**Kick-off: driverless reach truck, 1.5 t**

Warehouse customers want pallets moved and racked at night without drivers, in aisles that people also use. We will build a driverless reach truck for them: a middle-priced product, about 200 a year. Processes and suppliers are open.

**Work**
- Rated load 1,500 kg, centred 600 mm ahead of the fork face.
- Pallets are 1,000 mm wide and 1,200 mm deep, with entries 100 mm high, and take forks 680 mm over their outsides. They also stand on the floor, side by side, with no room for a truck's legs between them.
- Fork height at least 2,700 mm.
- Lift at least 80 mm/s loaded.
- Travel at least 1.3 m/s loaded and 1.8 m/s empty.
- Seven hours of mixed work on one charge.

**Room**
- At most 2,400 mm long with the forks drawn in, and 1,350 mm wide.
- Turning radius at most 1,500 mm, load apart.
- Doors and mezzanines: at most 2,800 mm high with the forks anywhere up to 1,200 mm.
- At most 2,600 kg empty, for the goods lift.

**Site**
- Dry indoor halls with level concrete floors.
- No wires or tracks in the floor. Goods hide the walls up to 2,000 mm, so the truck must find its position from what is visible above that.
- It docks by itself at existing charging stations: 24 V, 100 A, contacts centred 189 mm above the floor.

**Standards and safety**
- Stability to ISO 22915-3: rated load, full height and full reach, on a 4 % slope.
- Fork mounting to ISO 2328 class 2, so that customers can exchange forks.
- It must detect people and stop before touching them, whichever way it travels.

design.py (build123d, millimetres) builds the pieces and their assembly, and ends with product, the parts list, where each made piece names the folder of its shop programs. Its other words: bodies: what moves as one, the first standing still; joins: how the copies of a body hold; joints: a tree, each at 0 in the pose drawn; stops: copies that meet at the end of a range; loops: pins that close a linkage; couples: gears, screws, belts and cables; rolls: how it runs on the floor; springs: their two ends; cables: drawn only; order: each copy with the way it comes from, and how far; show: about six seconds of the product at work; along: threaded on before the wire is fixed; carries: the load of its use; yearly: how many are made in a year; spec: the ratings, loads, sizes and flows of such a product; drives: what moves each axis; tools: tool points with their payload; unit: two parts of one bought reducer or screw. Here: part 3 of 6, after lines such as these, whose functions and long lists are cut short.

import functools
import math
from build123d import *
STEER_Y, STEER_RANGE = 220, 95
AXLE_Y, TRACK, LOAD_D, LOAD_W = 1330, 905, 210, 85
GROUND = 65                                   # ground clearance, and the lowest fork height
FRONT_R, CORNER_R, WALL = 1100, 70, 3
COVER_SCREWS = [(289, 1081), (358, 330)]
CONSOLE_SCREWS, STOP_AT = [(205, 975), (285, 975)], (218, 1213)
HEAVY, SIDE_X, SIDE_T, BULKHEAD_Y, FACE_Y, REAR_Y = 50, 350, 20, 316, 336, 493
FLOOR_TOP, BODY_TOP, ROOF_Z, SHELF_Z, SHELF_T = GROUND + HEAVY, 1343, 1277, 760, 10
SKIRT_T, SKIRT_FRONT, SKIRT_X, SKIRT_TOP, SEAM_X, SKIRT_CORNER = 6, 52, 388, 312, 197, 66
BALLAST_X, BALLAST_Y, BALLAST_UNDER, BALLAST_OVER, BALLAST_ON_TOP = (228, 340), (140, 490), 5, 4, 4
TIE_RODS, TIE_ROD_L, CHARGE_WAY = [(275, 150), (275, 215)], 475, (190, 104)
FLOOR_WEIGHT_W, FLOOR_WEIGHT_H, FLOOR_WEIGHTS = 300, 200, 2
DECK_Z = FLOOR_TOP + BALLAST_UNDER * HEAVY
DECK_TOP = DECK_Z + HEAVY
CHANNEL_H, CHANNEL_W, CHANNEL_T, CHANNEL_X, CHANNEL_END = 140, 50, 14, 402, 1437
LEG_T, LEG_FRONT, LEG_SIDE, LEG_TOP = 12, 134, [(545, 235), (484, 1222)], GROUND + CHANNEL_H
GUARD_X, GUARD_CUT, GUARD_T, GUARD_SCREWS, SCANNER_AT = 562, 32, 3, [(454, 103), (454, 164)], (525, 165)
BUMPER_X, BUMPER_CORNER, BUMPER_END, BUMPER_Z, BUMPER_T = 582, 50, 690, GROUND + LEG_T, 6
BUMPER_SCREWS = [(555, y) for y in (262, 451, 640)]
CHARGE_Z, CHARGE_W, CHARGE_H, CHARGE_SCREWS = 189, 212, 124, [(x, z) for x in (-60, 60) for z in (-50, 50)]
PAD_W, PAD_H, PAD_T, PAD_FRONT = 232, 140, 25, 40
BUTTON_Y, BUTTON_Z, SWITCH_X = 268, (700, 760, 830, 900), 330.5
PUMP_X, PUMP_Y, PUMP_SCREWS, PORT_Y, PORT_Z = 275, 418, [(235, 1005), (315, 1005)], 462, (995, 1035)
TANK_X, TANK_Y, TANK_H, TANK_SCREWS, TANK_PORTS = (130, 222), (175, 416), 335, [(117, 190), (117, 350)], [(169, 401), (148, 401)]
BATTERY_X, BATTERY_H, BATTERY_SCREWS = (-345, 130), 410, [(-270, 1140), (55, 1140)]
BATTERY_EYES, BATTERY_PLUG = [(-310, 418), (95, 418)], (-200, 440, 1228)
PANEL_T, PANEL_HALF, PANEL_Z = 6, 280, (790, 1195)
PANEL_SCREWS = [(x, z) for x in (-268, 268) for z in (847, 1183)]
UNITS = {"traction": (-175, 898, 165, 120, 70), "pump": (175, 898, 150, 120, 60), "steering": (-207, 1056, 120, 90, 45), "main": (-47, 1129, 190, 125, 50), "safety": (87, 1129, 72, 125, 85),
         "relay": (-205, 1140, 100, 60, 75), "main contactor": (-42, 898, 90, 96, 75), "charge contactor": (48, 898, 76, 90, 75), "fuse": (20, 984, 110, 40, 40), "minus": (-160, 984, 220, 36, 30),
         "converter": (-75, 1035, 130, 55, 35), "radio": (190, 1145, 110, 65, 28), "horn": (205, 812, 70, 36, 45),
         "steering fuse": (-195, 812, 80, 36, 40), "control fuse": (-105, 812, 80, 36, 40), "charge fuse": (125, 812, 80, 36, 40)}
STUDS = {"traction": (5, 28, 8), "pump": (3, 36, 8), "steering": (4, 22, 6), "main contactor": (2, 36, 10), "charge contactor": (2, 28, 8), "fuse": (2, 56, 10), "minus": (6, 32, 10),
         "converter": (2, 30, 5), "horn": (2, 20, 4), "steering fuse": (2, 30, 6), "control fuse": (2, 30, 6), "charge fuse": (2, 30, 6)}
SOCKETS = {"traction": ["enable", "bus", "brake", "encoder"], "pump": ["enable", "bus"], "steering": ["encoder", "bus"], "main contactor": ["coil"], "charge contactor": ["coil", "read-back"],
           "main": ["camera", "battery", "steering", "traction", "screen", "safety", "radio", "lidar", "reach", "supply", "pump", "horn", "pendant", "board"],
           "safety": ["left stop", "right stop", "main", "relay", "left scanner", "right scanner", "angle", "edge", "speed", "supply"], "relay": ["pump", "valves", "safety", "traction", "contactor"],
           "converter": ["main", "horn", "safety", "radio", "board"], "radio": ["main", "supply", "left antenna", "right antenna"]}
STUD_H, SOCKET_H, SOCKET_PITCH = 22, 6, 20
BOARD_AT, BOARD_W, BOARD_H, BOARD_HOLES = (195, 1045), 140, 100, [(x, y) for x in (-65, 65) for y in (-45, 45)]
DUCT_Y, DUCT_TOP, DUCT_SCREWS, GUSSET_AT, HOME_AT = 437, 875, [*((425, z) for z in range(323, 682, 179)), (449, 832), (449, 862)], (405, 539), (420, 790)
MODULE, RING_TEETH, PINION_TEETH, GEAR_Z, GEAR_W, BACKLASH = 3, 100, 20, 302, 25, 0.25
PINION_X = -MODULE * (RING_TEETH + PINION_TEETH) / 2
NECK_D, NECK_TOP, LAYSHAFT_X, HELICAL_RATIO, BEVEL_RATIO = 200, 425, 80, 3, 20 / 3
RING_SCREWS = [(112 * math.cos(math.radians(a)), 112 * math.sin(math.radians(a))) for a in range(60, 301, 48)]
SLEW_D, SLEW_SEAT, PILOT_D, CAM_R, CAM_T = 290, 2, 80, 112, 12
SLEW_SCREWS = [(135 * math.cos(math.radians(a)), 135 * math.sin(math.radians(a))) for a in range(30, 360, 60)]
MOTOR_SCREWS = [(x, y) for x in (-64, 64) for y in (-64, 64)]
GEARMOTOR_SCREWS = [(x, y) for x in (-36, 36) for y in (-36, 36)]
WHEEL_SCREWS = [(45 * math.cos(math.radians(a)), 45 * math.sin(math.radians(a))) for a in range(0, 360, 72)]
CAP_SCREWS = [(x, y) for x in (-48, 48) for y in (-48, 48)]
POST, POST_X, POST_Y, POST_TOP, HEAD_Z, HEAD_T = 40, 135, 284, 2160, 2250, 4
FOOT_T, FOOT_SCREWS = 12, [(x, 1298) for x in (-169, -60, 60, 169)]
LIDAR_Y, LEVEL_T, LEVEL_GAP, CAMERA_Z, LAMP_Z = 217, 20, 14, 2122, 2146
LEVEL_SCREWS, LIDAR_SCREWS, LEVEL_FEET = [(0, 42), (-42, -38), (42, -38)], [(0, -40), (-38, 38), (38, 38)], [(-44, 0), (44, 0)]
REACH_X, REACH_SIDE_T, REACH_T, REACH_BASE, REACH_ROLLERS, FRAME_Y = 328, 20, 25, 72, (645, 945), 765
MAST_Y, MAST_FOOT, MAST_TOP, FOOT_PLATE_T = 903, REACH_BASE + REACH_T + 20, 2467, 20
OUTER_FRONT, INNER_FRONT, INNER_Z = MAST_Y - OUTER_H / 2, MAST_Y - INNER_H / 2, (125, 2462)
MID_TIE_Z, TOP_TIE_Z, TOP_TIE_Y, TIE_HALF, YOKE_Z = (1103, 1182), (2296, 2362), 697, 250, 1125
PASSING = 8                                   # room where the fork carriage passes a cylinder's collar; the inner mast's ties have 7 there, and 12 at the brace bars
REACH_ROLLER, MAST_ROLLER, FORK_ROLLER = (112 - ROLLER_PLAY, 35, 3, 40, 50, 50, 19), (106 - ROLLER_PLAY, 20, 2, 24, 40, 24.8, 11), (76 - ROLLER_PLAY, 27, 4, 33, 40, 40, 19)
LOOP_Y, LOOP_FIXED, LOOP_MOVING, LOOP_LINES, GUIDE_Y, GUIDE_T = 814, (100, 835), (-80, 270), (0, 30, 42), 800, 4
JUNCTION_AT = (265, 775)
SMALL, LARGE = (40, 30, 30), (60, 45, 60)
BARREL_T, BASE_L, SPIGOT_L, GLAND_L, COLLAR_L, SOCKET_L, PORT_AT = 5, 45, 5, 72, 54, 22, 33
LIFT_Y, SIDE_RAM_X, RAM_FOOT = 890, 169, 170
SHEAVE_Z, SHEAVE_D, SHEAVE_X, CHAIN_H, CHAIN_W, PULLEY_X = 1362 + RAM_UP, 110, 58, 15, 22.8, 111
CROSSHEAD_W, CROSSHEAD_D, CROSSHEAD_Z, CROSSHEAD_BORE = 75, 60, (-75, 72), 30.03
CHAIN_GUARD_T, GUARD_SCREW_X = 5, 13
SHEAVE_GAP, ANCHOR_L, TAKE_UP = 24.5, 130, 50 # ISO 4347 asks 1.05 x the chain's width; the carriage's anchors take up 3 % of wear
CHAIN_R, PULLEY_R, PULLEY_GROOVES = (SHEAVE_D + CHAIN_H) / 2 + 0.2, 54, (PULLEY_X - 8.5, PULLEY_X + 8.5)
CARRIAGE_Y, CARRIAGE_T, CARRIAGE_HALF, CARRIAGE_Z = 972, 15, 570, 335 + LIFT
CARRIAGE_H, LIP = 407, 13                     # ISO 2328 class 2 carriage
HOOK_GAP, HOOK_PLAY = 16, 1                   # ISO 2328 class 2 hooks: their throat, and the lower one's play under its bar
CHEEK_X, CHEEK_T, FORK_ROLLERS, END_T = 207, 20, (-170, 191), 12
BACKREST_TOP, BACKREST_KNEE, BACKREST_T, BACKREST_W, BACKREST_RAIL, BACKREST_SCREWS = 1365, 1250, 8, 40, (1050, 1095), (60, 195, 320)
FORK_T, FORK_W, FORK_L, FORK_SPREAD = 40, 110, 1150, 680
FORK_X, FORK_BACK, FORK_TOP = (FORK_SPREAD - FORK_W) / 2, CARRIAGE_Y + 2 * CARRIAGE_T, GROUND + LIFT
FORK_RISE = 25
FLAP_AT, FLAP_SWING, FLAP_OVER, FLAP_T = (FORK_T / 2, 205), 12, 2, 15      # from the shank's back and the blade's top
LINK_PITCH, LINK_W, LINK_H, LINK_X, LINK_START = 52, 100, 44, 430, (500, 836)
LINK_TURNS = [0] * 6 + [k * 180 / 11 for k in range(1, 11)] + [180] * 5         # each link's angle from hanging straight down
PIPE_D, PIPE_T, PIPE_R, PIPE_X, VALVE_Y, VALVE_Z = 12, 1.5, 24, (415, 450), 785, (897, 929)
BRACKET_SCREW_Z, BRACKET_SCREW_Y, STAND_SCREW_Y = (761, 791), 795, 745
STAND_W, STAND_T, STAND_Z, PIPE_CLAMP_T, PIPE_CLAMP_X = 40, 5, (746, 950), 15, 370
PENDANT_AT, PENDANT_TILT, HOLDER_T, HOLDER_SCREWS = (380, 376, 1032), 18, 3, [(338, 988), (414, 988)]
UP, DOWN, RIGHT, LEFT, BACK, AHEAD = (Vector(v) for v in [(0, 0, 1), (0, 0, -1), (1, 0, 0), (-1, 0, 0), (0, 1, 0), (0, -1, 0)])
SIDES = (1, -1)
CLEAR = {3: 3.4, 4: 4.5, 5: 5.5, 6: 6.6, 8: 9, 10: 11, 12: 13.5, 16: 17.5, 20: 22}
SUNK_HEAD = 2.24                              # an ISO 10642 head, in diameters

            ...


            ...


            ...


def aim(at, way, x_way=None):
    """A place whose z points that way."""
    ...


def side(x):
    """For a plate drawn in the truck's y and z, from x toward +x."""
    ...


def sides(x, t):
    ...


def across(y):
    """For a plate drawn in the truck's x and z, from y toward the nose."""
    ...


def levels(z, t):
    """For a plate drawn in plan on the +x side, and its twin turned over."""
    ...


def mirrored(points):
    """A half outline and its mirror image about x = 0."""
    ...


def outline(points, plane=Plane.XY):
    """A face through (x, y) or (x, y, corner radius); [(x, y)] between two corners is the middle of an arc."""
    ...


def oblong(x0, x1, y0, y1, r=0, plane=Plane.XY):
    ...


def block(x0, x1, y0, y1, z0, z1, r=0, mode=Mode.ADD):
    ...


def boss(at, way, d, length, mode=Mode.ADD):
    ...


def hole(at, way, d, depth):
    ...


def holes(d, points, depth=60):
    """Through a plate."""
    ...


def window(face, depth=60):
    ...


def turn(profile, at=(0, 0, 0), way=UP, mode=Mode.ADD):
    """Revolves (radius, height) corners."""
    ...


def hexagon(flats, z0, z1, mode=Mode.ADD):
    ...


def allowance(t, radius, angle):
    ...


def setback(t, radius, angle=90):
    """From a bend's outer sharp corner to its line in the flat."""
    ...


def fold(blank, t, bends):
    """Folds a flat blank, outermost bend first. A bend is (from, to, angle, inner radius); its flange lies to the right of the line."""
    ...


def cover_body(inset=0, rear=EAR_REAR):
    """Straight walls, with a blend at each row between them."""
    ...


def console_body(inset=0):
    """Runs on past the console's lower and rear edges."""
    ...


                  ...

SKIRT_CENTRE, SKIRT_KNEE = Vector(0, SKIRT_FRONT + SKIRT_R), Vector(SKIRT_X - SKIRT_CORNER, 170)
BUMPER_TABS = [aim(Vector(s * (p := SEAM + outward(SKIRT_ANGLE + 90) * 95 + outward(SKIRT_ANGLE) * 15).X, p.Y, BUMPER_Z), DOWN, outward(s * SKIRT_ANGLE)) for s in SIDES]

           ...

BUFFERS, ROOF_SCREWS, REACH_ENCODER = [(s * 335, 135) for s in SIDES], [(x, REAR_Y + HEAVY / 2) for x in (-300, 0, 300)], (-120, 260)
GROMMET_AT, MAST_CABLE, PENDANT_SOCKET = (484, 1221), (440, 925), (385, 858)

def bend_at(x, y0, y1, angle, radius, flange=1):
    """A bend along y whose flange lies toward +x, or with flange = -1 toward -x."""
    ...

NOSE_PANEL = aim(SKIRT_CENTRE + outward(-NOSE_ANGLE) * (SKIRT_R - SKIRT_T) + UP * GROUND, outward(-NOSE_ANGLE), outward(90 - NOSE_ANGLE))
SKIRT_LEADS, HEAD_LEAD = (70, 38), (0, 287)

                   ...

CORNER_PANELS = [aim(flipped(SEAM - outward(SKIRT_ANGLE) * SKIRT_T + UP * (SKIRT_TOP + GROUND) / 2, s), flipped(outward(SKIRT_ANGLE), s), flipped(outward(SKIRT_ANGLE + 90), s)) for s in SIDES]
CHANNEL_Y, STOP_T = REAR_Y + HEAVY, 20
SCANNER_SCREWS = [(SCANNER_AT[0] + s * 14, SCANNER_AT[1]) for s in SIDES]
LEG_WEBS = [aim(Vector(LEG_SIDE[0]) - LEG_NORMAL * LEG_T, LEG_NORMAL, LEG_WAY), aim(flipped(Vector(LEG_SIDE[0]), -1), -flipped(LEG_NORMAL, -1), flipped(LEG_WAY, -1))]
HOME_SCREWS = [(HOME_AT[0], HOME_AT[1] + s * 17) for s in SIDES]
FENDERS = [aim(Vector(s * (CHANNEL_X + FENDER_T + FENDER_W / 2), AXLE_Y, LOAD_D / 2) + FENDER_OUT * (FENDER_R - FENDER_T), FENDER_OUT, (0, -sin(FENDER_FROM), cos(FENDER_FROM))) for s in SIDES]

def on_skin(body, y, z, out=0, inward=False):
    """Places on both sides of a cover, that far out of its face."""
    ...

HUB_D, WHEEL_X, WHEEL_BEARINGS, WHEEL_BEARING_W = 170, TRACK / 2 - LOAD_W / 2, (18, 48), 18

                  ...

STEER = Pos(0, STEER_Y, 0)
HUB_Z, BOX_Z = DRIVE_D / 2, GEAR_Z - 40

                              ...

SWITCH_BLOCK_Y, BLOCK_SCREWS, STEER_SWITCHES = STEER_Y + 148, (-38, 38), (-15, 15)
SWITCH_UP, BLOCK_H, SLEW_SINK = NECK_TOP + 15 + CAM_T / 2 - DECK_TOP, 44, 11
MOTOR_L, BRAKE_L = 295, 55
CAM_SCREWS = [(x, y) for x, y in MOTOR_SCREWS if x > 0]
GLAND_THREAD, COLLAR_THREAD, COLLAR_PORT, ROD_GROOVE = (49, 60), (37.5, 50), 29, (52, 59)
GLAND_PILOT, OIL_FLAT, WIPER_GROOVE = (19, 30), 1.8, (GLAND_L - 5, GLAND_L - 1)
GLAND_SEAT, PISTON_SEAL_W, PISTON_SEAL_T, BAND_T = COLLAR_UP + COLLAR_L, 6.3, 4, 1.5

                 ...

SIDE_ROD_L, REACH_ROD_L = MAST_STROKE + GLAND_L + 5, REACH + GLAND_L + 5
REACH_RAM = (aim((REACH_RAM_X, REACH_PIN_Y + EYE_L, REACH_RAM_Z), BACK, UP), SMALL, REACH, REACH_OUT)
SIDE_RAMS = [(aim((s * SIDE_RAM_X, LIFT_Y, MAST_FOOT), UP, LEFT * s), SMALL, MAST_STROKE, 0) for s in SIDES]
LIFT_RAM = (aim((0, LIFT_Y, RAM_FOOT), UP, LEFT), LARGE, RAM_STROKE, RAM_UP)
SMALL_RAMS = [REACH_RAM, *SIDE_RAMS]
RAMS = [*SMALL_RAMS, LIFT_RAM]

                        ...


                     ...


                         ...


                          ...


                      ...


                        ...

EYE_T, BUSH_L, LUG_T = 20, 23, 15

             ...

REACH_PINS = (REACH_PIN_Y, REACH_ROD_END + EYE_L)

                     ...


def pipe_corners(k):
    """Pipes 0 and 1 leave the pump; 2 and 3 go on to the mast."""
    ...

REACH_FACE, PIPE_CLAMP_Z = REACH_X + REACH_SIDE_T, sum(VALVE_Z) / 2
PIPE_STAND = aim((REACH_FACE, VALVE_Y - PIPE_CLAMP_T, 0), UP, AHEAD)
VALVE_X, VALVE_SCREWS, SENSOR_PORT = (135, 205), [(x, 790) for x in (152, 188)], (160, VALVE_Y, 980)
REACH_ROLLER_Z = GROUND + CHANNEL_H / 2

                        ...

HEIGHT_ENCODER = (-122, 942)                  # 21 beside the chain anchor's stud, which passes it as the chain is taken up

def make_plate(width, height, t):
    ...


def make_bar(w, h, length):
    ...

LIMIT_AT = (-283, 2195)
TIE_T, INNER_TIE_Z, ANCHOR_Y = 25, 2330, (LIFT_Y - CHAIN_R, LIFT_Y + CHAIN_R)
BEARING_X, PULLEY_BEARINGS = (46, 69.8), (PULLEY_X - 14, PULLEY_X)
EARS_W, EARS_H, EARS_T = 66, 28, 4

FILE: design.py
def crosshead_ears_flat():
    line, half = EARS_W / 2 - setback(EARS_T, EARS_T), CROSSHEAD_D / 2
    end = line + EARS_H - setback(EARS_T, EARS_T)
    with BuildPart() as flat:
        block(-end, end, -half, half, 0, EARS_T, 3)
        holes(CLEAR[6], [(s * GUARD_SCREW_X, 0) for s in SIDES])
    return flat.part.solid(), EARS_T, [bend_at(s * line, -half, half, 90, EARS_T, s) for s in SIDES]


def make_crosshead_ears(): return fold(*crosshead_ears_flat())


CHAIN_FALLS = (127, 48)


def make_leaf_chain():
    """The links that lie on the sheave, and the top of its two falls; the rest of the falls, which change their length, is among the cables."""
    pitch, (front, rear) = 15.875, CHAIN_FALLS
    pins = [(CHAIN_R * cos(a), CHAIN_R * sin(a)) for a in range(0, 181, 15)]
    pins += [(s * CHAIN_R, -k * pitch) for s, fall in zip((-1, 1), CHAIN_FALLS) for k in range(1, int(fall / pitch) + 1)]
    u = lambda r: [(r, -rear), (r, 0), [(0, r)], (-r, 0), (-r, -front)]
    with BuildPart() as part:
        extrude(outline(u(CHAIN_R + 5) + u(CHAIN_R - 5)[::-1]), CHAIN_W / 2 - 1, both=True)
        add([Solid.make_cylinder(CHAIN_H / 2, CHAIN_W, Plane((x, y, -CHAIN_W / 2))) for x, y in pins])
    return part.part


def make_anchor():
    with BuildPart() as part:
        boss((0, 0, 0), DOWN, 16, ANCHOR_L)
        block(-15, 15, -10, 10, 0, 45, 3)
        block(-CHAIN_W / 2, CHAIN_W / 2, -10, 10, 22, 45, mode=Mode.SUBTRACT)
        boss((-17, 0, 35), RIGHT, 6, 34)
    return part.part


# ======================================================================== fork carriage
BAR_H, NOTCH = (79, 72), (45, 32)                      # lower and upper bar; ISO 2328 notch that lets the forks off
ANCHOR_Z = CARRIAGE_Z - 111
LOBE, LOBE_SCREW = [(350, 0, 5), (350, -55, 10), (430, -55, 15), (450, 0, 10)], (387, -35)      # under the lower bar, it ends the travel of a fork's hook
PEG_D, PEG_L, PEG_Y, PEG_Z = 16, 115, 996, (229, 185)                                           # one on each end plate, above and below the middle bar


def make_carriage_plate():
    with BuildPart() as part:
        extrude(outline(mirrored([(NOTCH[0], NOTCH[1]), (NOTCH[0], LIP), (CARRIAGE_HALF, LIP), (CARRIAGE_HALF, CARRIAGE_H - LIP)])), CARRIAGE_T)
        for x0, x1 in [(-550, -400), (-170, 170), (400, 550)]:
            window(oblong(x0, x1, BAR_H[0], CARRIAGE_H - BAR_H[1], 12))
    return part.part


def make_lower_bar():
    with BuildPart() as part:
        extrude(outline(mirrored([(NOTCH[0], NOTCH[1], 2), (NOTCH[0], 0), *LOBE, (CARRIAGE_HALF, 0), (CARRIAGE_HALF, BAR_H[0])])), CARRIAGE_T)
        holes(10, both([LOBE_SCREW]))
    return part.part


def make_carriage_peg(): return make_round([(0, 0), (PEG_D / 2, 0), (PEG_D / 2, PEG_L), (0, PEG_L)])


def make_upper_bar():
    with BuildPart() as part:
        extrude(oblong(-CARRIAGE_HALF, CARRIAGE_HALF, CARRIAGE_H - BAR_H[1], CARRIAGE_H), CARRIAGE_T)
        for x in (FORK_X - 100, FORK_X):              # notches for the forks' locking screws
            for s in SIDES:
                window(oblong(s * x - 5.5, s * x + 5.5, CARRIAGE_H - 12, CARRIAGE_H + 5))
    return part.part


def make_middle_bar(): return make_bar(22, CARRIAGE_T, 2 * CARRIAGE_HALF)
BACKREST_Y = CARRIAGE_Y + 3


def make_end_plate():
    with BuildPart() as part:
        extrude(oblong(CARRIAGE_Y, 1065, 0, CARRIAGE_H, 5), END_T)
        holes(10, [(BACKREST_Y + BACKREST_W / 2, z) for z in BACKREST_SCREWS])
    return part.part


def make_cheek():
    low = FORK_ROLLERS[0] - 42
    with BuildPart() as part:
        extrude(outline([(860, low, 25), (940, low, 20), (CARRIAGE_Y, ANCHOR_Z - CARRIAGE_Z - 10, 20), (CARRIAGE_Y, CARRIAGE_H - LIP), (860, CARRIAGE_H - LIP, 25)]), CHEEK_T)
        holes(40.3, [(MAST_Y, z) for z in FORK_ROLLERS])
    return part.part


def make_anchor_bracket():
    relief = LIFT_Y + LARGE[0] / 2 + 2 * BARREL_T + PASSING       # passes the free-lift cylinder's collar
    with BuildPart() as part:
        extrude(outline(mirrored([(30, relief), (45, 922), (120, 922), (140, 930), (CHEEK_X, 930), (CHEEK_X, 970)])), HEAVY)
        holes(CLEAR[16], [(s * SHEAVE_X, ANCHOR_Y[1]) for s in SIDES])
    return part.part


BACKREST_X = CARRIAGE_HALF + END_T + BACKREST_T


def backrest_flat():
    t, radius, top = BACKREST_T, 12, 515
    first = math.degrees(math.atan2(BACKREST_TOP - BACKREST_KNEE, BACKREST_X - top))
    a = top - setback(t, radius, first)
    b = a + math.hypot(BACKREST_TOP - BACKREST_KNEE, BACKREST_X - top) - setback(t, radius, first) - setback(t, radius, 90 - first)
    down = lambda z: b + BACKREST_KNEE - z - setback(t, radius, 90 - first)
    with BuildPart() as flat:
        block(-down(CARRIAGE_Z + 10), down(CARRIAGE_Z + 10), 0, BACKREST_W, 0, t, 4)
        holes(CLEAR[10], [(s * down(CARRIAGE_Z + z), BACKREST_W / 2) for z in BACKREST_SCREWS for s in SIDES])
    return flat.part.solid(), t, [bend_at(s * x, 0, BACKREST_W, -angle, radius, s) for x, angle in [(b, 90 - first), (a, first)] for s in SIDES]


def make_backrest_bow(): return fold(*backrest_flat())
def make_backrest_rail(): return make_plate(2 * (BACKREST_X - BACKREST_T), BACKREST_RAIL[1] - BACKREST_RAIL[0], BACKREST_T)
def make_backrest_slat(): return make_bar(BACKREST_T, 30, BACKREST_TOP - BACKREST_T - BACKREST_RAIL[1])


def make_backrest_loop():
    with BuildPart() as part:
        extrude(outline([(-100, 0), (-100, -32), [(-91, -55)], (-68, -64), (68, -64), [(91, -55)], (100, -32), (100, 0)]), BACKREST_T)
        window(outline([(-68, -16), [(-84, -32)], (-68, -48), (68, -48), [(84, -32)], (68, -16)]))
    return part.part


TIP_Z, SPLITTER_Z, GROOVE, FLAP_STOP = FORK_RISE - 11, 200, 7, 30
BRACKET_Z, BRACKET_T, BRACKET_EAR, BRACKET_SCREWS, SWITCH_Y, SPRING_UP, SPRING_SEATS = 90, 4, 73, (-18, 18), 21, 25, (-0.55, 45)
FLAP_X, TAPER_Y = FORK_W / 2 + 0.5 + FLAP_T / 2, FORK_T + FORK_L - 500
TAPER_Z = FORK_RISE * (TAPER_Y - FORK_T) / FORK_L - FORK_T
FORK_HOLES = [*((6, (x, 0, BRACKET_Z), BACK, 12) for x in BRACKET_SCREWS), (5, (18, 0, SPLITTER_Z), BACK, 10),
              *((6, (s * FORK_W / 2, FLAP_AT[0], FLAP_AT[1] - down), LEFT * s, 14) for s in SIDES for down in (0, FLAP_STOP))]


def make_fork():
    """A sensor fork as its forge supplies and certifies it: ISO 2328 class 2 hooks on a drop shank; y = 0 is the shank's back, z = 0 the blade's top at the heel.
    The faces in tension are left whole: the lead's groove and the tapped holes lie on the compressed side or on the neutral axis."""
    low, tip = CARRIAGE_Z - FORK_TOP, FORK_T + FORK_L
    high, under, t = low + CARRIAGE_H, low - HOOK_PLAY, CARRIAGE_T
    with BuildPart() as part:
        extrude(outline([(0, -FORK_T, 35), (TAPER_Y, TAPER_Z), (tip, FORK_RISE - 22), (tip, FORK_RISE), (FORK_T, 0, 12), (FORK_T, high + 25, 12), (0, high + 25)], Plane.YZ), FORK_W / 2, both=True)
        chamfer(part.edges().group_by(Axis.Y)[-1].filter_by(Axis.Z), 25)
        extrude(outline([(0, high), (0, high + 25), (-2 * t, high + 25, 6), (-2 * t, high - LIP + 0.5), (-HOOK_GAP, high - LIP + 0.5), (-HOOK_GAP, high)], Plane.YZ), 35, both=True)
        extrude(outline([(0, under), (0, low - 28), (-2 * t, low - 28, 6), (-2 * t, under + LIP), (-HOOK_GAP, under + LIP), (-HOOK_GAP, under)], Plane.YZ), 35, both=True)
        hole((0, -t / 2, high), UP, 10, 25)
        hole((0, tip, TIP_Z), AHEAD, 12, 50)          # tip sensor, and the groove in which its lead is potted
        groove = [(-1, SPLITTER_Z - 35), (-1, -FORK_T - 1), (tip - 48, -FORK_T - 1), (tip - 48, TIP_Z + GROOVE / 2), (tip - 85, TIP_Z + GROOVE / 2), (tip - 140, TIP_Z - 11), (TAPER_Y, TAPER_Z + GROOVE),
                  (GROOVE, GROOVE - FORK_T, 35 - GROOVE), (GROOVE, SPLITTER_Z - 45)]
        extrude(outline(groove, Plane.YZ), GROOVE / 2, both=True, mode=Mode.SUBTRACT)
        for d, at, way, depth in FORK_HOLES:
            hole(at, way, d, depth)
    return part.part


def make_splitter():
    return make_round([(0, -7), (2.5, -7), (2.5, 0), (14, 0), (14, 22), (12, 24), (0, 24)])


def make_load_flap():
    """Hangs beside the shank, its foot 41 ahead of the fork's face. It covers its switch once the pallet is within 25, and gives way until 7 behind the face."""
    swung = lambda y, z, *radius: (y * cos(FLAP_SWING) - z * sin(FLAP_SWING), y * sin(FLAP_SWING) + z * cos(FLAP_SWING), *radius)
    front, low, stop_hole = FORK_T - FLAP_AT[0], 7 - FLAP_AT[1], 15.5
    with BuildPart() as part:
        extrude(outline([swung(-21, 14, 12), swung(-21, -42, 20), swung(-12, -72, 20), swung(-12, low, 6), swung(front, low, 6), swung(front, -30), swung(front - 5, 14, 12)]), FLAP_T)
        holes(8.1, [(0, 0)])
        holes(stop_hole, [(stop_hole / 2 - 4.05, -FLAP_STOP)])      # the second screw ends its swing both ways
        hole((SPRING_SEATS[1] - FLAP_AT[0], BRACKET_Z + SPRING_UP - FLAP_AT[1], FLAP_T / 2), LEFT, 11, 30)
    return part.part


def flap_bracket_flat():
    back = setback(BRACKET_T, BRACKET_T)
    line = BRACKET_EAR + BRACKET_T - back
    with BuildPart() as flat:
        block(-30, line + BRACKET_T + 34 - back, -38, 38, 0, BRACKET_T, 5)
        holes(CLEAR[6], [(x, 0) for x in BRACKET_SCREWS])
    return flat.part.solid(), BRACKET_T, [bend_at(line, -38, 38, 90, BRACKET_T)]


def make_flap_bracket():
    """Turned over, it serves the other fork."""
    with BuildPart() as part:
        add(fold(*flap_bracket_flat()))
        hole((BRACKET_EAR + BRACKET_T, 0, BRACKET_T + SWITCH_Y), LEFT, 8, BRACKET_T)
        for s in SIDES:
            turn([(0, 0), (5.25, 0), (5.25, 0.4), (0, 0.4 + 5.25 * tan(31))], (FLAP_X, s * SPRING_UP, BRACKET_T), DOWN, Mode.SUBTRACT)      # centres the spring
    return part.part


def make_shoulder_screw():
    with BuildPart() as part:
        turn([(0, -10), (3, -10), (3, 0), (4, 0), (4, FLAP_T + 1), (6.5, FLAP_T + 1), (6.5, FLAP_T + 6.5), (0, FLAP_T + 6.5)])
        hexagon(4, FLAP_T + 3.5, FLAP_T + 6.5, Mode.SUBTRACT)
    return part.part


FLAP_SPRING_L = SPRING_SEATS[1] - SPRING_SEATS[0]


def make_tube(bore, d, length):
    with BuildPart() as part:
        boss((0, 0, 0), UP, d, length)
        holes(bore, [(0, 0)], length)
    return part.part


def make_flap_spring(): return make_tube(8.2, 10, FLAP_SPRING_L)
def make_level_spring(): return make_tube(8, 12, LEVEL_GAP)
def on_forks(x, y, z, way): return [aim((s * FORK_X + x, FORK_BACK + y, FORK_TOP + z), way, RIGHT) for s in SIDES]
def inboard(s, x, y, z): return Vector(s * (FORK_X - x), FORK_BACK + y, FORK_TOP + z)


# ======================================================================== energy chain and pendant
def link_joints():
    points = [Vector(LINK_X, *LINK_START)]
    for a in LINK_TURNS:
        points.append(points[-1] + Vector(0, sin(a), -cos(a)) * LINK_PITCH)
    return points


LINKS = [aim(at, RIGHT, (0, sin(a), -cos(a))) for at, a in zip(link_joints(), LINK_TURNS)]
LINK_SCREWS = (-25, 25)


def make_link(end=False):
    r, w, p = LINK_H / 2, LINK_W / 2, LINK_PITCH
    with BuildPart() as part:
        for s in SIDES:
            layer = lambda z: Plane.XY.offset(s * z)
            extrude(outline([(p - r - 1, -r), (p - r - 1, r), (0, r), [(-r, 0)], (0, -r)], layer(w - 8)), s * 3.8)
            extrude(outline([(r + 1, r), (r + 1, -r), (p, -r), [(p + r, 0)], (p, r)], layer(w - 3.8)), s * 3.8)
            extrude(oblong(r + 1, p - r - 1, -r, r, 0, layer(w - 8)), s * 8)
            boss((0, 0, s * (w - 8)), UP * s, 12, 8)
            block(16, p - 16, *sorted((s * r, s * (r - (8 if end and s < 0 else 4)))), 8 - w, w - 8)
        hole((p, 0, -w), UP, 12.3, LINK_W)
        for z in LINK_SCREWS if end else ():
            hole((p / 2, -r, z), BACK, 6, 8)
    return part.part


FIXED_END, MOVING_END = (link_joints()[k] + Vector(0, -LINK_H / 2, -LINK_PITCH / 2) for k in (0, -1))
CHAIN_BRACKET_T, CHAIN_BRACKET_R, LINK_OUTER = 8, 12, LINK_X + LINK_W / 2


def make_fixed_bracket():
    with BuildPart() as part:
        extrude(outline([(SIDE_X + SIDE_T, -22), (LINK_OUTER, -22, 5), (LINK_OUTER, 22, 5), (SIDE_X + SIDE_T, 22)]), CHAIN_BRACKET_T)
        holes(CLEAR[6], [(LINK_X + x, 0) for x in LINK_SCREWS])
    return part.part


def moving_bracket_flat():
    """Its foot is screwed to the reach carriage's side, and its arm crosses the front of the chain's last link."""
    t, back = CHAIN_BRACKET_T, setback(CHAIN_BRACKET_T, CHAIN_BRACKET_R)
    line, low, high = MOVING_END.Y - back, BRACKET_SCREW_Z[0] - 13, BRACKET_SCREW_Z[1] + 13
    along = lambda x: line + x - REACH_FACE - back
    with BuildPart() as flat:
        block(BRACKET_SCREW_Y - 20, along(LINK_OUTER), low, high, 0, t, 5)
    return flat.part.solid(), t, [bend_at(line, low, high, 90, CHAIN_BRACKET_R)]


def make_moving_bracket():
    with BuildPart() as part:
        add(fold(*moving_bracket_flat()))
        holes(CLEAR[8], [(BRACKET_SCREW_Y, z) for z in BRACKET_SCREW_Z], CHAIN_BRACKET_T)
        for x in LINK_SCREWS:
            hole((MOVING_END.Y, MOVING_END.Z, LINK_X + x - REACH_FACE), LEFT, CLEAR[6], CHAIN_BRACKET_T)
    return part.part


PENDANT = Pos(*PENDANT_AT) * Rot(0, PENDANT_TILT, 0)


def make_pendant():
    upright = Plane.XZ.rotated((0, -PENDANT_TILT, 0))
    with BuildPart() as part:
        block(0, 78, -52, 52, 0, 158, 4)
        extrude(outline([(38, -9), (72, -20), (74, -134, 4), (38, -134, 4)], upright), 19, both=True)
        extrude(outline([(6, 0), (6, -74), (40, -134), (40, -118), (14, -72), (14, -2)], upright), 11, both=True)
        block(58, 66, -50, 50, 2, 156, mode=Mode.SUBTRACT)
        block(66, 78, -48, 48, 4, 154, mode=Mode.SUBTRACT)
    return part.part


def make_keypad():
    with BuildPart() as part:
        block(58, 66, -50, 50, 2, 156)
        boss((66, 15, 128), RIGHT, 30, 14)
        for y in (-22, 22):
            for z in (26, 58, 90):
                boss((66, y, z), RIGHT, 22, 6)
    return part.part


def holder_flat():
    t = HOLDER_T
    line = PENDANT_AT[2] - (PENDANT_AT[0] - SIDE_X - SIDE_T - t) / tan(PENDANT_TILT) - t * tan(PENDANT_TILT / 2) + allowance(t, t, PENDANT_TILT) / 2
    with BuildPart() as flat:
        block(PENDANT_AT[1] - 48, PENDANT_AT[1] + 48, 974, line + 140, 0, t, 6)
        holes(CLEAR[6], HOLDER_SCREWS)
    return flat.part.solid(), t, [((PENDANT_AT[1] + 48, line), (PENDANT_AT[1] - 48, line), PENDANT_TILT, t)]


def make_pendant_holder(): return fold(*holder_flat())


# ======================================================================== sensor frame
POST_Z, POST_T, STUD_L = 1345, 3, 10


def make_post():
    h = POST / 2
    with BuildPart() as part:
        block(-h, h, -h, h, -h, POST_TOP - POST_Z, 4)
        block(POST_T - h, h - POST_T, POST_T - h, h - POST_T, -h, POST_TOP - POST_Z, 1, Mode.SUBTRACT)
        split(bisect_by=Plane((0, 0, 0), z_dir=(0, 1, 1)))
        hole((0, h, 20), AHEAD, 22, 4)                # cable way
        for s in SIDES:
            hole((s * h, 0, LAMP_Z - POST_Z), LEFT * s, CLEAR[6], 4)
    return part.part


def make_post_foot():
    with BuildPart() as part:
        extrude(outline(mirrored([(187, 1282, 5), (187, BODY_TOP, 5), (POST_X + 22, BODY_TOP), (POST_X + 22, 1384, 3)])), FOOT_T)
        holes(CLEAR[12], FOOT_SCREWS)
        holes(22, [(s * POST_X, POST_Z + 20) for s in SIDES])
    return part.part


CAMERA_SCREWS = [(s * 40, 0) for s in SIDES]


def make_cross_plate():
    half = POST_X - POST / 2
    with BuildPart() as part:
        extrude(outline(mirrored([(half, -63), (half, -22), (95, -9, 8), (56, -9, 4), (45, 30, 15)])), 6)
        holes(CLEAR[5], CAMERA_SCREWS)
        holes(15, [(0, 0)])
    return part.part


HEAD_FRONT, HEAD_REAR = Vector(118, 147), Vector(POST_X + POST / 2 - 1, POST_Y + POST / 2)
HEAD_WAY = (HEAD_REAR - HEAD_FRONT).normalized()
def head_flange(along, out=0, s=1): return flipped(HEAD_FRONT + HEAD_WAY * along + HEAD_WAY.cross(UP) * out, s)
def on_level(points): return [(x, LIDAR_Y + y) for x, y in points]
ANTENNAS = [aim(head_flange(128, 0, s) + UP * (HEAD_Z - 34), flipped(HEAD_WAY.cross(UP), s), UP) for s in SIDES]


def head_flat():
    t, length = HEAD_T, (HEAD_REAR - HEAD_FRONT).length
    back, root = setback(t, t), 2 * t
    on = lambda along, drop: xy(head_flange(along, drop - 2 * back))
    edge = lambda along: xy(head_flange(along, -root))
    lip, first = HEAD_FRONT.Y + root, 14
    half = [(104, HEAD_FRONT.Y + 2 * back - 34, 6), (104, lip), (edge(6.4)[0], lip), edge(first), on(first, 34), on(length - 44, HEAD_Z - POST_TOP), on(length, HEAD_Z - POST_TOP), edge(length)]
    with BuildPart() as flat:
        extrude(outline(mirrored(half)), t)
        holes(CLEAR[6], on_level(LEVEL_SCREWS + LEVEL_FEET))
        holes(18, [HEAD_LEAD])
    sides_ = [(*[xy(head_flange(a, -back, s)) for a in (first - 0.01, length + 0.01)][::s], -90, t) for s in SIDES]
    return flat.part.solid(), t, [*sides_, ((-105, HEAD_FRONT.Y + back), (105, HEAD_FRONT.Y + back), -90, t)]


def make_head():
    with BuildPart() as part:
        add(fold(*head_flat()))
        hole((0, HEAD_FRONT.Y, HEAD_T - 22), BACK, CLEAR[6], HEAD_T)
        for at in ANTENNAS:
            hole(at.position - UP * (HEAD_Z - HEAD_T), -Plane(at).z_dir, CLEAR[6], HEAD_T)
    return part.part


def make_level_plate(upper):
    with BuildPart() as part:
        extrude(oblong(-55, 55, -55, 55, 6), LEVEL_T)
        holes(11.3, [(0, 0)])                         # seat of the ball
        holes(6 if upper else CLEAR[6], LEVEL_SCREWS)
        holes(*((CLEAR[5], LIDAR_SCREWS) if upper else (6, LEVEL_FEET)))
    return part.part


def make_level_base(): return make_level_plate(False)
def make_level_top(): return make_level_plate(True)
LIDAR_Z = HEAD_Z + 2 * LEVEL_T + LEVEL_GAP


def make_lidar_base():
    with BuildPart() as part:
        block(-53, 53, -53, 53, 0, 20, 16)
        for x, y in LIDAR_SCREWS:
            hole((x, y, 0), UP, 5, 12)
    return part.part


def make_lidar_housing():
    with BuildPart() as part:
        block(-53, 53, -53, 53, 20, 52, 16)
        chamfer(part.faces().sort_by(Axis.Z)[-1].edges(), 8)
        block(-54, 54, -54, 54, 31, 32.5, mode=Mode.SUBTRACT)         # seam of its lid
        block(-52, 52, -52, 52, 31, 32.5, 15)
    return part.part


def make_round(profile):
    with BuildPart() as part:
        turn(profile)
    return part.part


def make_camera():
    with BuildPart() as part:
        turn([(0, 0), (62, 0), (62, 18), [(57, 38)], (44, 54), (0, 54)])
        for x, y in CAMERA_SCREWS:
            hole((x, y, 0), UP, 5, 12)
        for s in SIDES:                               # the sunk screws of its shell
            hole((s * 50, -22, 60), DOWN, 7, 26)
            boss((s * 50, -22, 34), UP, 5.5, 2.5)
    return part.part


LAMP_BODY = aim((18, 0, 40), (cos(40), 0, sin(40)))


def make_lamp():
    with BuildPart() as part:
        turn([(0, -STUD_L), (3, -STUD_L), (3, 0), (10, 0), (10, 6), (7, 6), (7, 36), (0, 36)])
        add(LAMP_BODY * Solid.revolve(outline([(0, -26), (19, -26, 8), (26, 10), (26, 22), (0, 22)], Plane.XZ), 360, Axis.Z))
        for s in SIDES:                               # the heads of the screws on which it tilts
            turn([(0, 20), (4.5, 20), (4.5, 27, 1.5), (2, 27), (2, 25), (0, 25)], LAMP_BODY.position, BACK * s)
    return part.part


def make_antenna():
    with BuildPart() as part:
        turn([(0, -STUD_L), (3, -STUD_L), (3, 0), (7, 0), (7, 32, 3), (0, 32)])
        turn([(0, 0), (6, 0), (4, 125, 2), (0, 125)], (0, 0, 26), (cos(20), 0, -sin(20)))
    return part.part


# ======================================================================== electrics
PANEL_Y = BULKHEAD_Y - PANEL_T
def on_panel(x, z, out=0): return aim((x, PANEL_Y - out, z), AHEAD, RIGHT)


def unit_screws(name):
    w, h = UNITS[name][2:4]
    return [(s * (w / 2 - 6), v * (h / 2 - 8)) for s in SIDES for v in (SIDES if h >= 100 else (0,))]


ALL_UNIT_SCREWS = [(UNITS[name][0] + x, UNITS[name][1] + z) for name in UNITS for x, z in unit_screws(name)]
BOARD_SCREWS = [(BOARD_AT[0] + x, BOARD_AT[1] + z) for x, z in BOARD_HOLES]

def make_electrical_panel():
    with BuildPart() as part:
        extrude(oblong(-PANEL_HALF, PANEL_HALF, *PANEL_Z, 6), PANEL_T)
        window(oblong(-50, 50, PANEL_Z[0] - 20, 835, 10))         # lets it pass the traction motor
        holes(CLEAR[6], PANEL_SCREWS)
        holes(5, ALL_UNIT_SCREWS)
        holes(3, BOARD_SCREWS)
    return part.part


def unit_studs(name):
    count, pitch, _ = STUDS.get(name, (0, 0, 0))
    return [((k - (count - 1) / 2) * pitch, min(0, 20 - UNITS[name][3] / 2)) for k in range(count)]


def unit_sockets(name):
    """In rows, from the unit's top edge down."""
    (w, h), uses = UNITS[name][2:4], SOCKETS.get(name, [])
    row = min(len(uses), (w - 26) // SOCKET_PITCH)
    return {use: ((k % row - (row - 1) / 2) * SOCKET_PITCH, h / 2 - 12 - k // row * SOCKET_PITCH) for k, use in enumerate(uses)}


def make_unit(name):
    (w, h, d), studs = UNITS[name][2:], unit_studs(name)
    with BuildPart() as part:
        block(-w / 2, w / 2, -h / 2, h / 2, 0, 5, 3)
        block(13 - w / 2, w / 2 - 13, -h / 2, h / 2, 5, d, 4)
        for x, y in studs:
            boss((x, y, d), UP, 1.8 * STUDS[name][2], 2)
            boss((x, y, d), UP, STUDS[name][2], STUD_H)
        for (a, y), (b, _) in zip(studs, studs[1:] if name != "minus" else []):
            block((a + b) / 2 - 1, (a + b) / 2 + 1, y - 13, y + 13, d, d + STUD_H)      # barrier between two poles
        for x, y in unit_sockets(name).values():
            block(x - 7.5, x + 7.5, y - 6, y + 6, d, d + SOCKET_H)
        holes(CLEAR[5], unit_screws(name))
    return part.part


def make_board():
    with BuildPart() as part:
        extrude(oblong(-BOARD_W / 2, BOARD_W / 2, -BOARD_H / 2, BOARD_H / 2), 1.6)
        holes(3.2, BOARD_HOLES)
    return part.part


def make_board_spacer():
    with BuildPart() as part:
        hexagon(5.5, 0, 10)
        boss((0, 0, 0), DOWN, 3, 5)
        hole((0, 0, 10), DOWN, 3, 7)
    return part.part


def make_panel_button(head):
    """For a 22.5 hole, IEC 60947-5-1."""
    return make_round([(0, -36), (11, -36), (11, 0), *head])


def make_ring_nut():
    with BuildPart() as part:
        hexagon(26, 0, 5)
        holes(22, [(0, 0)])
    return part.part


# ======================================================================== standard parts
def shank(d, length):
    turn([(0, -length), (d / 2 - 0.5, -length), (d / 2, 0.5 - length), (d / 2, 0), (0, 0)])


@functools.cache
def make_cap_screw(d, length):
    head, key = {3: (5.5, 2.5), 4: (7, 3), 5: (8.5, 4), 6: (10, 5), 8: (13, 6), 10: (16, 8), 12: (18, 10), 16: (24, 14)}[d]
    with BuildPart() as part:
        shank(d, length)
        turn([(0, 0), (head / 2, 0), (head / 2, 0.9 * d), (head / 2 - 0.1 * d, d), (0, d)])
        hexagon(key, 0.45 * d, d, Mode.SUBTRACT)
    return part.part


@functools.cache
def make_button_screw(d, length):
    head, high, key = {4: (7.6, 2.2, 2.5), 5: (9.5, 2.75, 3), 6: (10.5, 3.3, 4), 8: (14, 4.4, 5)}[d]
    with BuildPart() as part:
        shank(d, length)
        turn([(0, 0), (head / 2, 0), (head / 2, 0.15 * high), [(0.38 * head, 0.67 * high)], (0.2 * head, high), (0, high)])
        hexagon(key, 0.4 * high, high, Mode.SUBTRACT)
    return part.part


def make_sunk_screw(d, length):
    head = SUNK_HEAD * d / 2
    with BuildPart() as part:
        shank(d, length)
        turn([(0, 0), (head, 0), (0, -head)])
        hexagon(0.6 * d, -0.4 * d, 0, Mode.SUBTRACT)
    return part.part


FLATS = {6: 10, 8: 13, 10: 16, 12: 18, 16: 24, 20: 30}


@functools.cache
def make_bolt(d, length):
    with BuildPart() as part:
        shank(d, length)
        hexagon(FLATS[d], 0, {8: 5.3, 10: 6.4, 12: 7.5, 16: 10}[d])
    return part.part


@functools.cache
def make_nut(d, high):
    with BuildPart() as part:
        hexagon(FLATS[d], 0, high)
        holes(d, [(0, 0)])
    return part.part


def make_stud(d, length):
    with BuildPart() as part:
        shank(d, length)
    return part.part


def make_tapping_screw(d, length):
    with BuildPart() as part:
        shank(d, length)
        turn([(0, 0), (0.95 * d, 0), (0.95 * d, 0.7 * d, 0.4 * d), (0, 0.7 * d)])
    return part.part


def make_flanged_sleeve(bore, d, length, flange):
    return make_round([(bore / 2, -length), (d / 2, -length), (d / 2, 0), (flange / 2, 0), (flange / 2, 1), (bore / 2, 1)])


def make_ball(d):
    with BuildPart() as part:
        Sphere(d / 2)
    return part.part


# ======================================================================== where the copies stand
def both(points): return [(s * x, y) for x, y in points for s in SIDES]
def facing(points, y, way=AHEAD): return [aim((x, y, z), way, RIGHT) for x, z in points]
def on_sheaves(x): return [aim((s * x, LIFT_Y, SHEAVE_Z), RIGHT * s, BACK) for s in SIDES]
def on_backrest(out): return [aim((s * (BACKREST_X + out), BACKREST_Y + BACKREST_W / 2, CARRIAGE_Z + z), RIGHT * s) for s in SIDES for z in BACKREST_SCREWS]
CONSOLE_SLEEVE = 3.35
def on_console(out): return [aim((s * (SWITCH_X + CONSOLE_SLEEVE + out), y, z), RIGHT * s) for y, z in CONSOLE_SCREWS for s in SIDES]
def on_cover(out): return [at for y, z in COVER_SCREWS for at in on_skin(cover_body(), y, z, out)]
def stacked(z, count): return [at for k in range(count) for at in levels(z + k * HEAVY, HEAVY)]
def on_unit(name): return on_panel(*UNITS[name][:2])


def anchors(up, way):
    return [aim((s * SHEAVE_X, y, z + up), way, RIGHT) for y, z in zip(ANCHOR_Y, (YOKE_Z, ANCHOR_Z)) for s in SIDES]


BALLAST_TOP, SHELF_TOP, STOP_X = DECK_TOP + (BALLAST_OVER + BALLAST_ON_TOP) * HEAVY, SHELF_Z + SHELF_T, CHANNEL_X - CHANNEL_T - 15
CHARGER = Pos(0, 0, CHARGE_Z) * across(PAD_FRONT)
AXLE_ROOTS = [aim((s * CHANNEL_X, AXLE_Y, LOAD_D / 2), RIGHT * s, BACK * s) for s in SIDES]
PINION = Pos(PINION_X, STEER_Y, GEAR_Z) * Rot(0, 0, 180 + 180 / PINION_TEETH)
MOTOR, WHEEL = STEER * Pos(0, 0, NECK_TOP), aim((0, STEER_Y, HUB_Z), RIGHT, BACK)
PUMP, CARRIAGE, LIDAR = Pos(PUMP_X, PUMP_Y, SHELF_TOP), Pos(0, 0, CARRIAGE_Z), Pos(0, LIDAR_Y, LIDAR_Z)
LIMIT, CAMERA = Pos(LIMIT_AT[0], 0, LIMIT_AT[1]) * across(OUTER_FRONT), Pos(0, 0, CAMERA_Z) * across(POST_Y - POST / 2)
HOSE_CLAMPS = [aim((LOOP_FIXED[0], GUIDE_Y, LOOP_FIXED[1]), BACK, LEFT), aim((LOOP_MOVING[0], INNER_FRONT - TIE_T, LOOP_MOVING[1]), AHEAD, RIGHT)]
BUTTONS = [aim((SWITCH_X, BUTTON_Y, z), RIGHT) for z in BUTTON_Z[:-1]] + [aim((-SWITCH_X, BUTTON_Y, BUTTON_Z[-1]), LEFT)]
KEY_SWITCH = aim((SWITCH_X, BUTTON_Y, BUTTON_Z[-1]), RIGHT)
STATUS_LAMPS, STOP_BUTTONS = [aim(*lamp_seat(s)) for s in SIDES], on_skin(console_body(), *STOP_AT)
LAMPS = [*(aim((s * (POST_X + POST / 2), POST_Y, LAMP_Z), RIGHT * s, DOWN) for s in SIDES), aim((0, HEAD_FRONT.Y, HEAD_Z - 22), AHEAD, DOWN)]

PLACES = {
    # chassis weldment
    "Floor": [Pos(0, 0, GROUND)],
    "Rear bulkhead": [across(CHANNEL_Y)],
    "Side plate right": [side(SIDE_X)],
    "Side plate left": [side(-SIDE_X - SIDE_T)],
    "Front bulkhead": [across(FACE_Y)],
    "Shelf": [Pos(0, 0, SHELF_Z)],
    "Nose panel": [NOSE_PANEL],
    "Corner panel": CORNER_PANELS,
    "Charging pad": [Pos(0, 0, CHARGE_Z) * across(PAD_FRONT + PAD_T)],
    "Bumper tab": BUMPER_TABS,
    "Reach channel right": [aim((CHANNEL_X, CHANNEL_Y, REACH_ROLLER_Z), BACK, DOWN)],
    "Reach channel left": [aim((-CHANNEL_X, CHANNEL_Y, REACH_ROLLER_Z), BACK, UP)],
    "Leg sole": levels(GROUND, LEG_T),
    "Leg weight": [aim((s * 452, 397, GROUND + LEG_T + 50), BACK, RIGHT) for s in SIDES],
    "Leg web": LEG_WEBS,
    "Leg nose": [across(LEG_FRONT + LEG_T), aim((0, LEG_FRONT, 0), BACK, LEFT)],
    "Leg top": levels(LEG_TOP - LEG_T, LEG_T),
    "Wheel cheek": AXLE_ROOTS,
    "Stub axle": AXLE_ROOTS,
    "Fender": FENDERS,
    "Leg gusset": [Pos(x, y, LEG_TOP + 42) for x, y in both([GUSSET_AT])],
    "Upper lug": on_skin(cover_body(), *COVER_SCREWS[0], -WALL, True),
    "Lower lug": on_skin(cover_body(), *COVER_SCREWS[1], -WALL, True),
    "Floor lug": lugs(REACH_PINS[0]),
    "Weld nut": on_pins(BUSH_L / 2 + LUG_T, RIGHT)[:1],
    "Floor weight": [Pos(0, 0, FLOOR_TOP) * across(REAR_Y - k * HEAVY) for k in range(FLOOR_WEIGHTS)],
    "Pedestal plate": stacked(FLOOR_TOP, BALLAST_UNDER),
    "Pump ledge": [aim((PUMP_X, REAR_Y - 10, SHELF_TOP + 190), RIGHT, BACK)],
    "Fixed bracket": [Pos(0, 0, FIXED_END.Z) * across(FIXED_END.Y)],
    # fittings of the chassis
    "Counterweight plate": stacked(DECK_TOP, BALLAST_OVER),
    "Top weight": stacked(DECK_TOP + BALLAST_OVER * HEAVY, BALLAST_ON_TOP),
    "Tie rod": [Pos(x, y, DECK_Z + 5 + TIE_ROD_L) for x, y in both(TIE_RODS)],
    "Tie rod washer": [Pos(x, y, BALLAST_TOP) for x, y in both(TIE_RODS)],
    "Tie rod nut": [Pos(x, y, BALLAST_TOP + 3) for x, y in both(TIE_RODS)],
    "Roof": [Pos(0, 0, ROOF_Z)],
    "Edge guard": [Pos(s * POST_X, FACE_Y, ROOF_Z) for s in SIDES],
    "Roof screw": [Pos(x, y, ROOF_Z + 3) for x, y in ROOF_SCREWS],
    "Buffer": [aim((x, CHANNEL_Y, z), BACK) for x, z in BUFFERS],
    "Reach stop": [Pos(s * STOP_X, 0, LEG_TOP - CHANNEL_T) * across(CHANNEL_END) for s in SIDES],
    "Reach stop screw": [Pos(s * STOP_X, CHANNEL_END - STOP_T / 2, LEG_TOP) for s in SIDES],
    "Bumper rail": [Pos(0, 0, BUMPER_Z)],
    "Bumper screw": [Pos(x, y, BUMPER_Z + BUMPER_T) for x, y in both(BUMPER_SCREWS) + [xy(tab.position) for tab in BUMPER_TABS]],
    "Contact edge": [Pos(0, 0, BUMPER_Z - 21)],
    "Guard right": [across(LEG_FRONT)],
    "Guard left": [across(LEG_FRONT)],
    "Guard washer": facing(both(GUARD_SCREWS), LEG_FRONT - GUARD_T),
    "Guard screw": facing(both(GUARD_SCREWS), LEG_FRONT - GUARD_T - 2),
    "Scanner": [Pos(x, y, LEG_TOP - LEG_T) for x, y in both([SCANNER_AT])],
    "Scanner screw": [Pos(x, y, LEG_TOP) for x, y in both(SCANNER_SCREWS)],
    "Charging plate": [CHARGER],
    "Long contact": [CHARGER * Pos(0, s * 28, 15) for s in SIDES],
    "Short contact": [CHARGER * Pos(s * 45, 0, 15) for s in SIDES],
    "Charging screw": [CHARGER * Pos(x, z, 15) for x, z in CHARGE_SCREWS],
    "Duct": [Pos(SIDE_X + SIDE_T, DUCT_Y, LEG_TOP + 20)],
    "Duct sleeve": [aim((SIDE_X + SIDE_T + 2, y, z), RIGHT) for y, z in DUCT_SCREWS],
    "Duct screw": [aim((SIDE_X + SIDE_T + 25, y, z), RIGHT) for y, z in DUCT_SCREWS],
    "Home switch": [Pos(*HOME_AT, LEG_TOP)],
    "Home switch screw": [Pos(x, y, LEG_TOP + 25) for x, y in HOME_SCREWS],
    "Side grommet": [aim((SIDE_X + SIDE_T, GROMMET_AT[0] - 24, GROMMET_AT[1]), RIGHT, BACK)],
    "Round grommet": [aim((SIDE_X + SIDE_T, y, z), RIGHT) for y, z in (MAST_CABLE, PENDANT_SOCKET)],
    "Small grommet": [*(aim((x, y, (GROUND + SKIRT_TOP) / 2 + v * SKIRT_LEADS[1]), (x, 0, 0)) for v in SIDES for x, y in both([(SKIRT_X, SKIRT_KNEE.Y + SKIRT_LEADS[0])])), Pos(*HEAD_LEAD, HEAD_Z)],
    # load wheels
    "Wheel bearing inner": [at for z in WHEEL_BEARINGS for at in on_axle(z)],
    "Wheel spacer": on_axle(WHEEL_BEARINGS[0] + WHEEL_BEARING_W),
    "Axle washer": on_axle(WHEEL_BEARINGS[1] + WHEEL_BEARING_W),
    "Axle bolt": on_axle(WHEEL_BEARINGS[1] + WHEEL_BEARING_W + 5),
    "Wheel bearing outer": [at for z in WHEEL_BEARINGS for at in on_axle(z)],
    "Hub": on_axle(0),
    "Load tyre": on_axle(0),
    "Hub cap": on_axle(LOAD_W - 3),
    "Hub cap screw": [at * Pos(x, y, 0) for x, y in CAP_SCREWS for at in on_axle(LOAD_W)],
    # drive and steering
    "Drive deck": [Pos(0, 0, DECK_Z)],
    "Slewing outer ring": [STEER * Pos(0, 0, GEAR_Z + GEAR_W)],
    "Slewing screw": on_steer(SLEW_SCREWS, DECK_TOP - SLEW_SINK, UP),
    "Steering gearmotor": [Pos(PINION_X, STEER_Y, DECK_TOP)],
    "Gearmotor screw": on_steer([(PINION_X + x, y) for x, y in GEARMOTOR_SCREWS], DECK_TOP + 10, UP),
    "Switch block": [Pos(0, 0, DECK_TOP) * across(SWITCH_BLOCK_Y + 20)],
    "Switch block screw": [Pos(x, SWITCH_BLOCK_Y + 10, DECK_TOP + BLOCK_H) for x in BLOCK_SCREWS],
    "Steering switch": [aim((x, STEER_Y + CAM_R + 1, DECK_TOP + SWITCH_UP), AHEAD) for x in STEER_SWITCHES],
    "Switch nut": [aim((x, SWITCH_BLOCK_Y + 20, DECK_TOP + SWITCH_UP), BACK) for x in STEER_SWITCHES],
    "Steering shaft": [PINION],
    "Pinion key": [PINION],
    "Pinion": [PINION],
    "End washer": [PINION * Pos(0, 0, -3), on_sheaves(PULLEY_BEARINGS[1] + 14)[0]],
    "End screw": [PINION * aim((0, 0, -3), DOWN), on_sheaves(PULLEY_BEARINGS[1] + 17)[0]],
    "Slewing inner ring": [STEER * Pos(0, 0, GEAR_Z + GEAR_W)],
    "Ring gear": [STEER * Pos(0, 0, GEAR_Z)],
    "Gearbox case": [STEER],
    "Ring gear screw": on_steer(RING_SCREWS, BOX_Z, DOWN),
    "Traction motor": [MOTOR],
    "Brake": [MOTOR * Pos(0, 0, MOTOR_L)],
    "Motor encoder": [MOTOR * Pos(0, 0, MOTOR_L + BRAKE_L)],
    "Motor screw": on_steer([at for at in MOTOR_SCREWS if at not in CAM_SCREWS], NECK_TOP + 15, UP),
    "Steering cam": [MOTOR * Pos(0, 0, 15)],
    "Cam screw": on_steer(CAM_SCREWS, NECK_TOP + 15 + CAM_T, UP),
    "Traction rotor": [MOTOR],
    "Motor key": [MOTOR],
    "Gearbox input": [STEER],
    "Gearbox layshaft": [STEER * Pos(LAYSHAFT_X, 0, 0)],
    "Gearbox output": [WHEEL],
    "Drive wheel": [WHEEL],
    "Wheel bolt": [WHEEL * aim((x, y, 20), DOWN) for x, y in WHEEL_SCREWS],
    # cylinders
    "Small base": at_foot(SMALL_RAMS),
    "Reach barrel": at_foot([REACH_RAM], BASE_L),
    "Side barrel": at_foot(SIDE_RAMS, BASE_L),
    "Small collar": at_collar(SMALL_RAMS),
    "Small gland": at_gland(SMALL_RAMS),
    "Small gland seal": at_gland(SMALL_RAMS, GLAND_SEAT - 2),
    "Small rod seal": at_gland(SMALL_RAMS, ROD_GROOVE[0] + 0.7),
    "Small wiper": at_gland(SMALL_RAMS, WIPER_GROOVE[0]),
    "Reach piston": at_piston([REACH_RAM]),
    "Reach piston seal": at_piston([REACH_RAM], SMALL[2] / 2),
    "Reach guide ring": [at_piston([REACH_RAM], z + 0.05)[0] for z in bands(SMALL)],
    "Piston face seal": [at_piston([ram], ram[1][2] - 0.75)[0] for ram in (REACH_RAM, LIFT_RAM)],
    "Ram guide": at_piston(SIDE_RAMS),
    "Reach rod": at_piston([REACH_RAM], SMALL[2]),
    "Side rod": at_piston(SIDE_RAMS, SMALL[2]),
    "Piston screw": [at_piston([ram], ram[1][2] - 17)[0] * Rot(180, 0, 0) for ram in RAMS],
    "Cylinder eye": on_pins(-EYE_T / 2, RIGHT),
    "Eye stud": [REACH_RAM[0] * aim((0, 0, -15), DOWN), *at_piston([REACH_RAM], SMALL[2] + REACH_ROD_L + 15)],
    "Eye bush": on_pins(-BUSH_L / 2, RIGHT),
    "Cylinder bolt": on_pins(-BUSH_L / 2 - LUG_T, LEFT),
    "Cylinder nut": on_pins(BUSH_L / 2 + LUG_T, RIGHT)[1:],
    "Hose nipple": base_ports([REACH_RAM]),
    "Rod side nipple": collar_ports([REACH_RAM]),
    "Burst valve": base_ports(RAMS[1:]),
    "Bleed plug": collar_ports(SIDE_RAMS),
    "Breather": collar_ports([LIFT_RAM]),
    "Large base": at_foot([LIFT_RAM]),
    "Lift barrel": at_foot([LIFT_RAM], BASE_L),
    "Large collar": at_collar([LIFT_RAM]),
    "Large gland": at_gland([LIFT_RAM]),
    "Large gland seal": at_gland([LIFT_RAM], GLAND_SEAT - 2),
    "Large rod seal": at_gland([LIFT_RAM], ROD_GROOVE[0] + 0.7),
    "Large wiper": at_gland([LIFT_RAM], WIPER_GROOVE[0]),
    "Lift piston": at_piston([LIFT_RAM]),
    "Lift piston seal": at_piston([LIFT_RAM], LARGE[2] / 2),
    "Lift guide ring": [at_piston([LIFT_RAM], z + 0.05)[0] for z in bands(LARGE)],
    "Lift rod": at_piston([LIFT_RAM], LARGE[2]),
    # oil supply and battery
    "Pump block": [PUMP],
    "Gear pump": [PUMP],
    "Pump motor": [PUMP],
    "Pump screw": facing(PUMP_SCREWS, CHANNEL_Y, BACK),
    "Oil tank": [Pos(0, 0, DECK_TOP)],
    "Tank screw": [Pos(x, y, DECK_TOP + 5) for x, y in TANK_SCREWS],
    "Pipe union": [aim((SIDE_X, PORT_Y, z), RIGHT) for z in PORT_Z] + [aim((VALVE_X[1], VALVE_Y, z), RIGHT) for z in VALVE_Z],
    "Pressure pipe": [Pos(pipe_corners(0)[0])],
    "Return pipe": [Pos(pipe_corners(1)[0])],
    "Hose end": [Pos(pipe_corners(k)[-1 if k < 2 else 0] + UP * 12) for k in range(4)],
    "Battery": [Pos(0, 0, SHELF_TOP)],
    "Battery screw": facing(BATTERY_SCREWS, CHANNEL_Y, BACK),
    "Battery eye": [Pos(x, y, SHELF_TOP + BATTERY_H) for x, y in BATTERY_EYES],
    "Battery plug": [aim(BATTERY_PLUG, AHEAD, RIGHT)],
    "Wire encoder": [aim((REACH_ENCODER[0], CHANNEL_Y, REACH_ENCODER[1]), BACK, RIGHT), Pos(*HEIGHT_ENCODER, MAST_FOOT)],
    "Encoder screw": facing([(REACH_ENCODER[0] + s * 43, REACH_ENCODER[1]) for s in SIDES], CHANNEL_Y + 4, BACK) + [Pos(HEIGHT_ENCODER[0] + s * 43, HEIGHT_ENCODER[1], MAST_FOOT + 4) for s in SIDES],
    # reach carriage and outer mast
    "Reach base": [Pos(0, 0, REACH_BASE)],
    "Reach side": sides(REACH_X, REACH_SIDE_T),
    "Reach frame": [across(FRAME_Y)],
    "Carriage lug": lugs(REACH_PINS[1]),
    "Moving bracket": [side(REACH_FACE)],
    "Pipe stand": [PIPE_STAND],
    "Bracket screw": [aim((REACH_FACE + t, y, z), RIGHT) for y, t in ((BRACKET_SCREW_Y, CHAIN_BRACKET_T), (STAND_SCREW_Y, STAND_T)) for z in BRACKET_SCREW_Z],
    "Pipe clamp": [aim((PIPE_CLAMP_X, VALVE_Y, PIPE_CLAMP_Z), way, RIGHT) for way in (AHEAD, BACK)],
    "Pipe clamp screw": facing([(PIPE_CLAMP_X, PIPE_CLAMP_Z)], VALVE_Y + PIPE_CLAMP_T, BACK),
    "Reach roller inner": reach_stubs(REACH_ROLLER[2]),
    "Reach roller pin": reach_stubs(),
    "Valve block": [Pos()],
    "Valve screw": facing(VALVE_SCREWS, FRAME_Y - 20),
    "Pressure sensor": [Pos(*SENSOR_PORT)],
    "Junction box": facing([JUNCTION_AT], FRAME_Y, BACK),
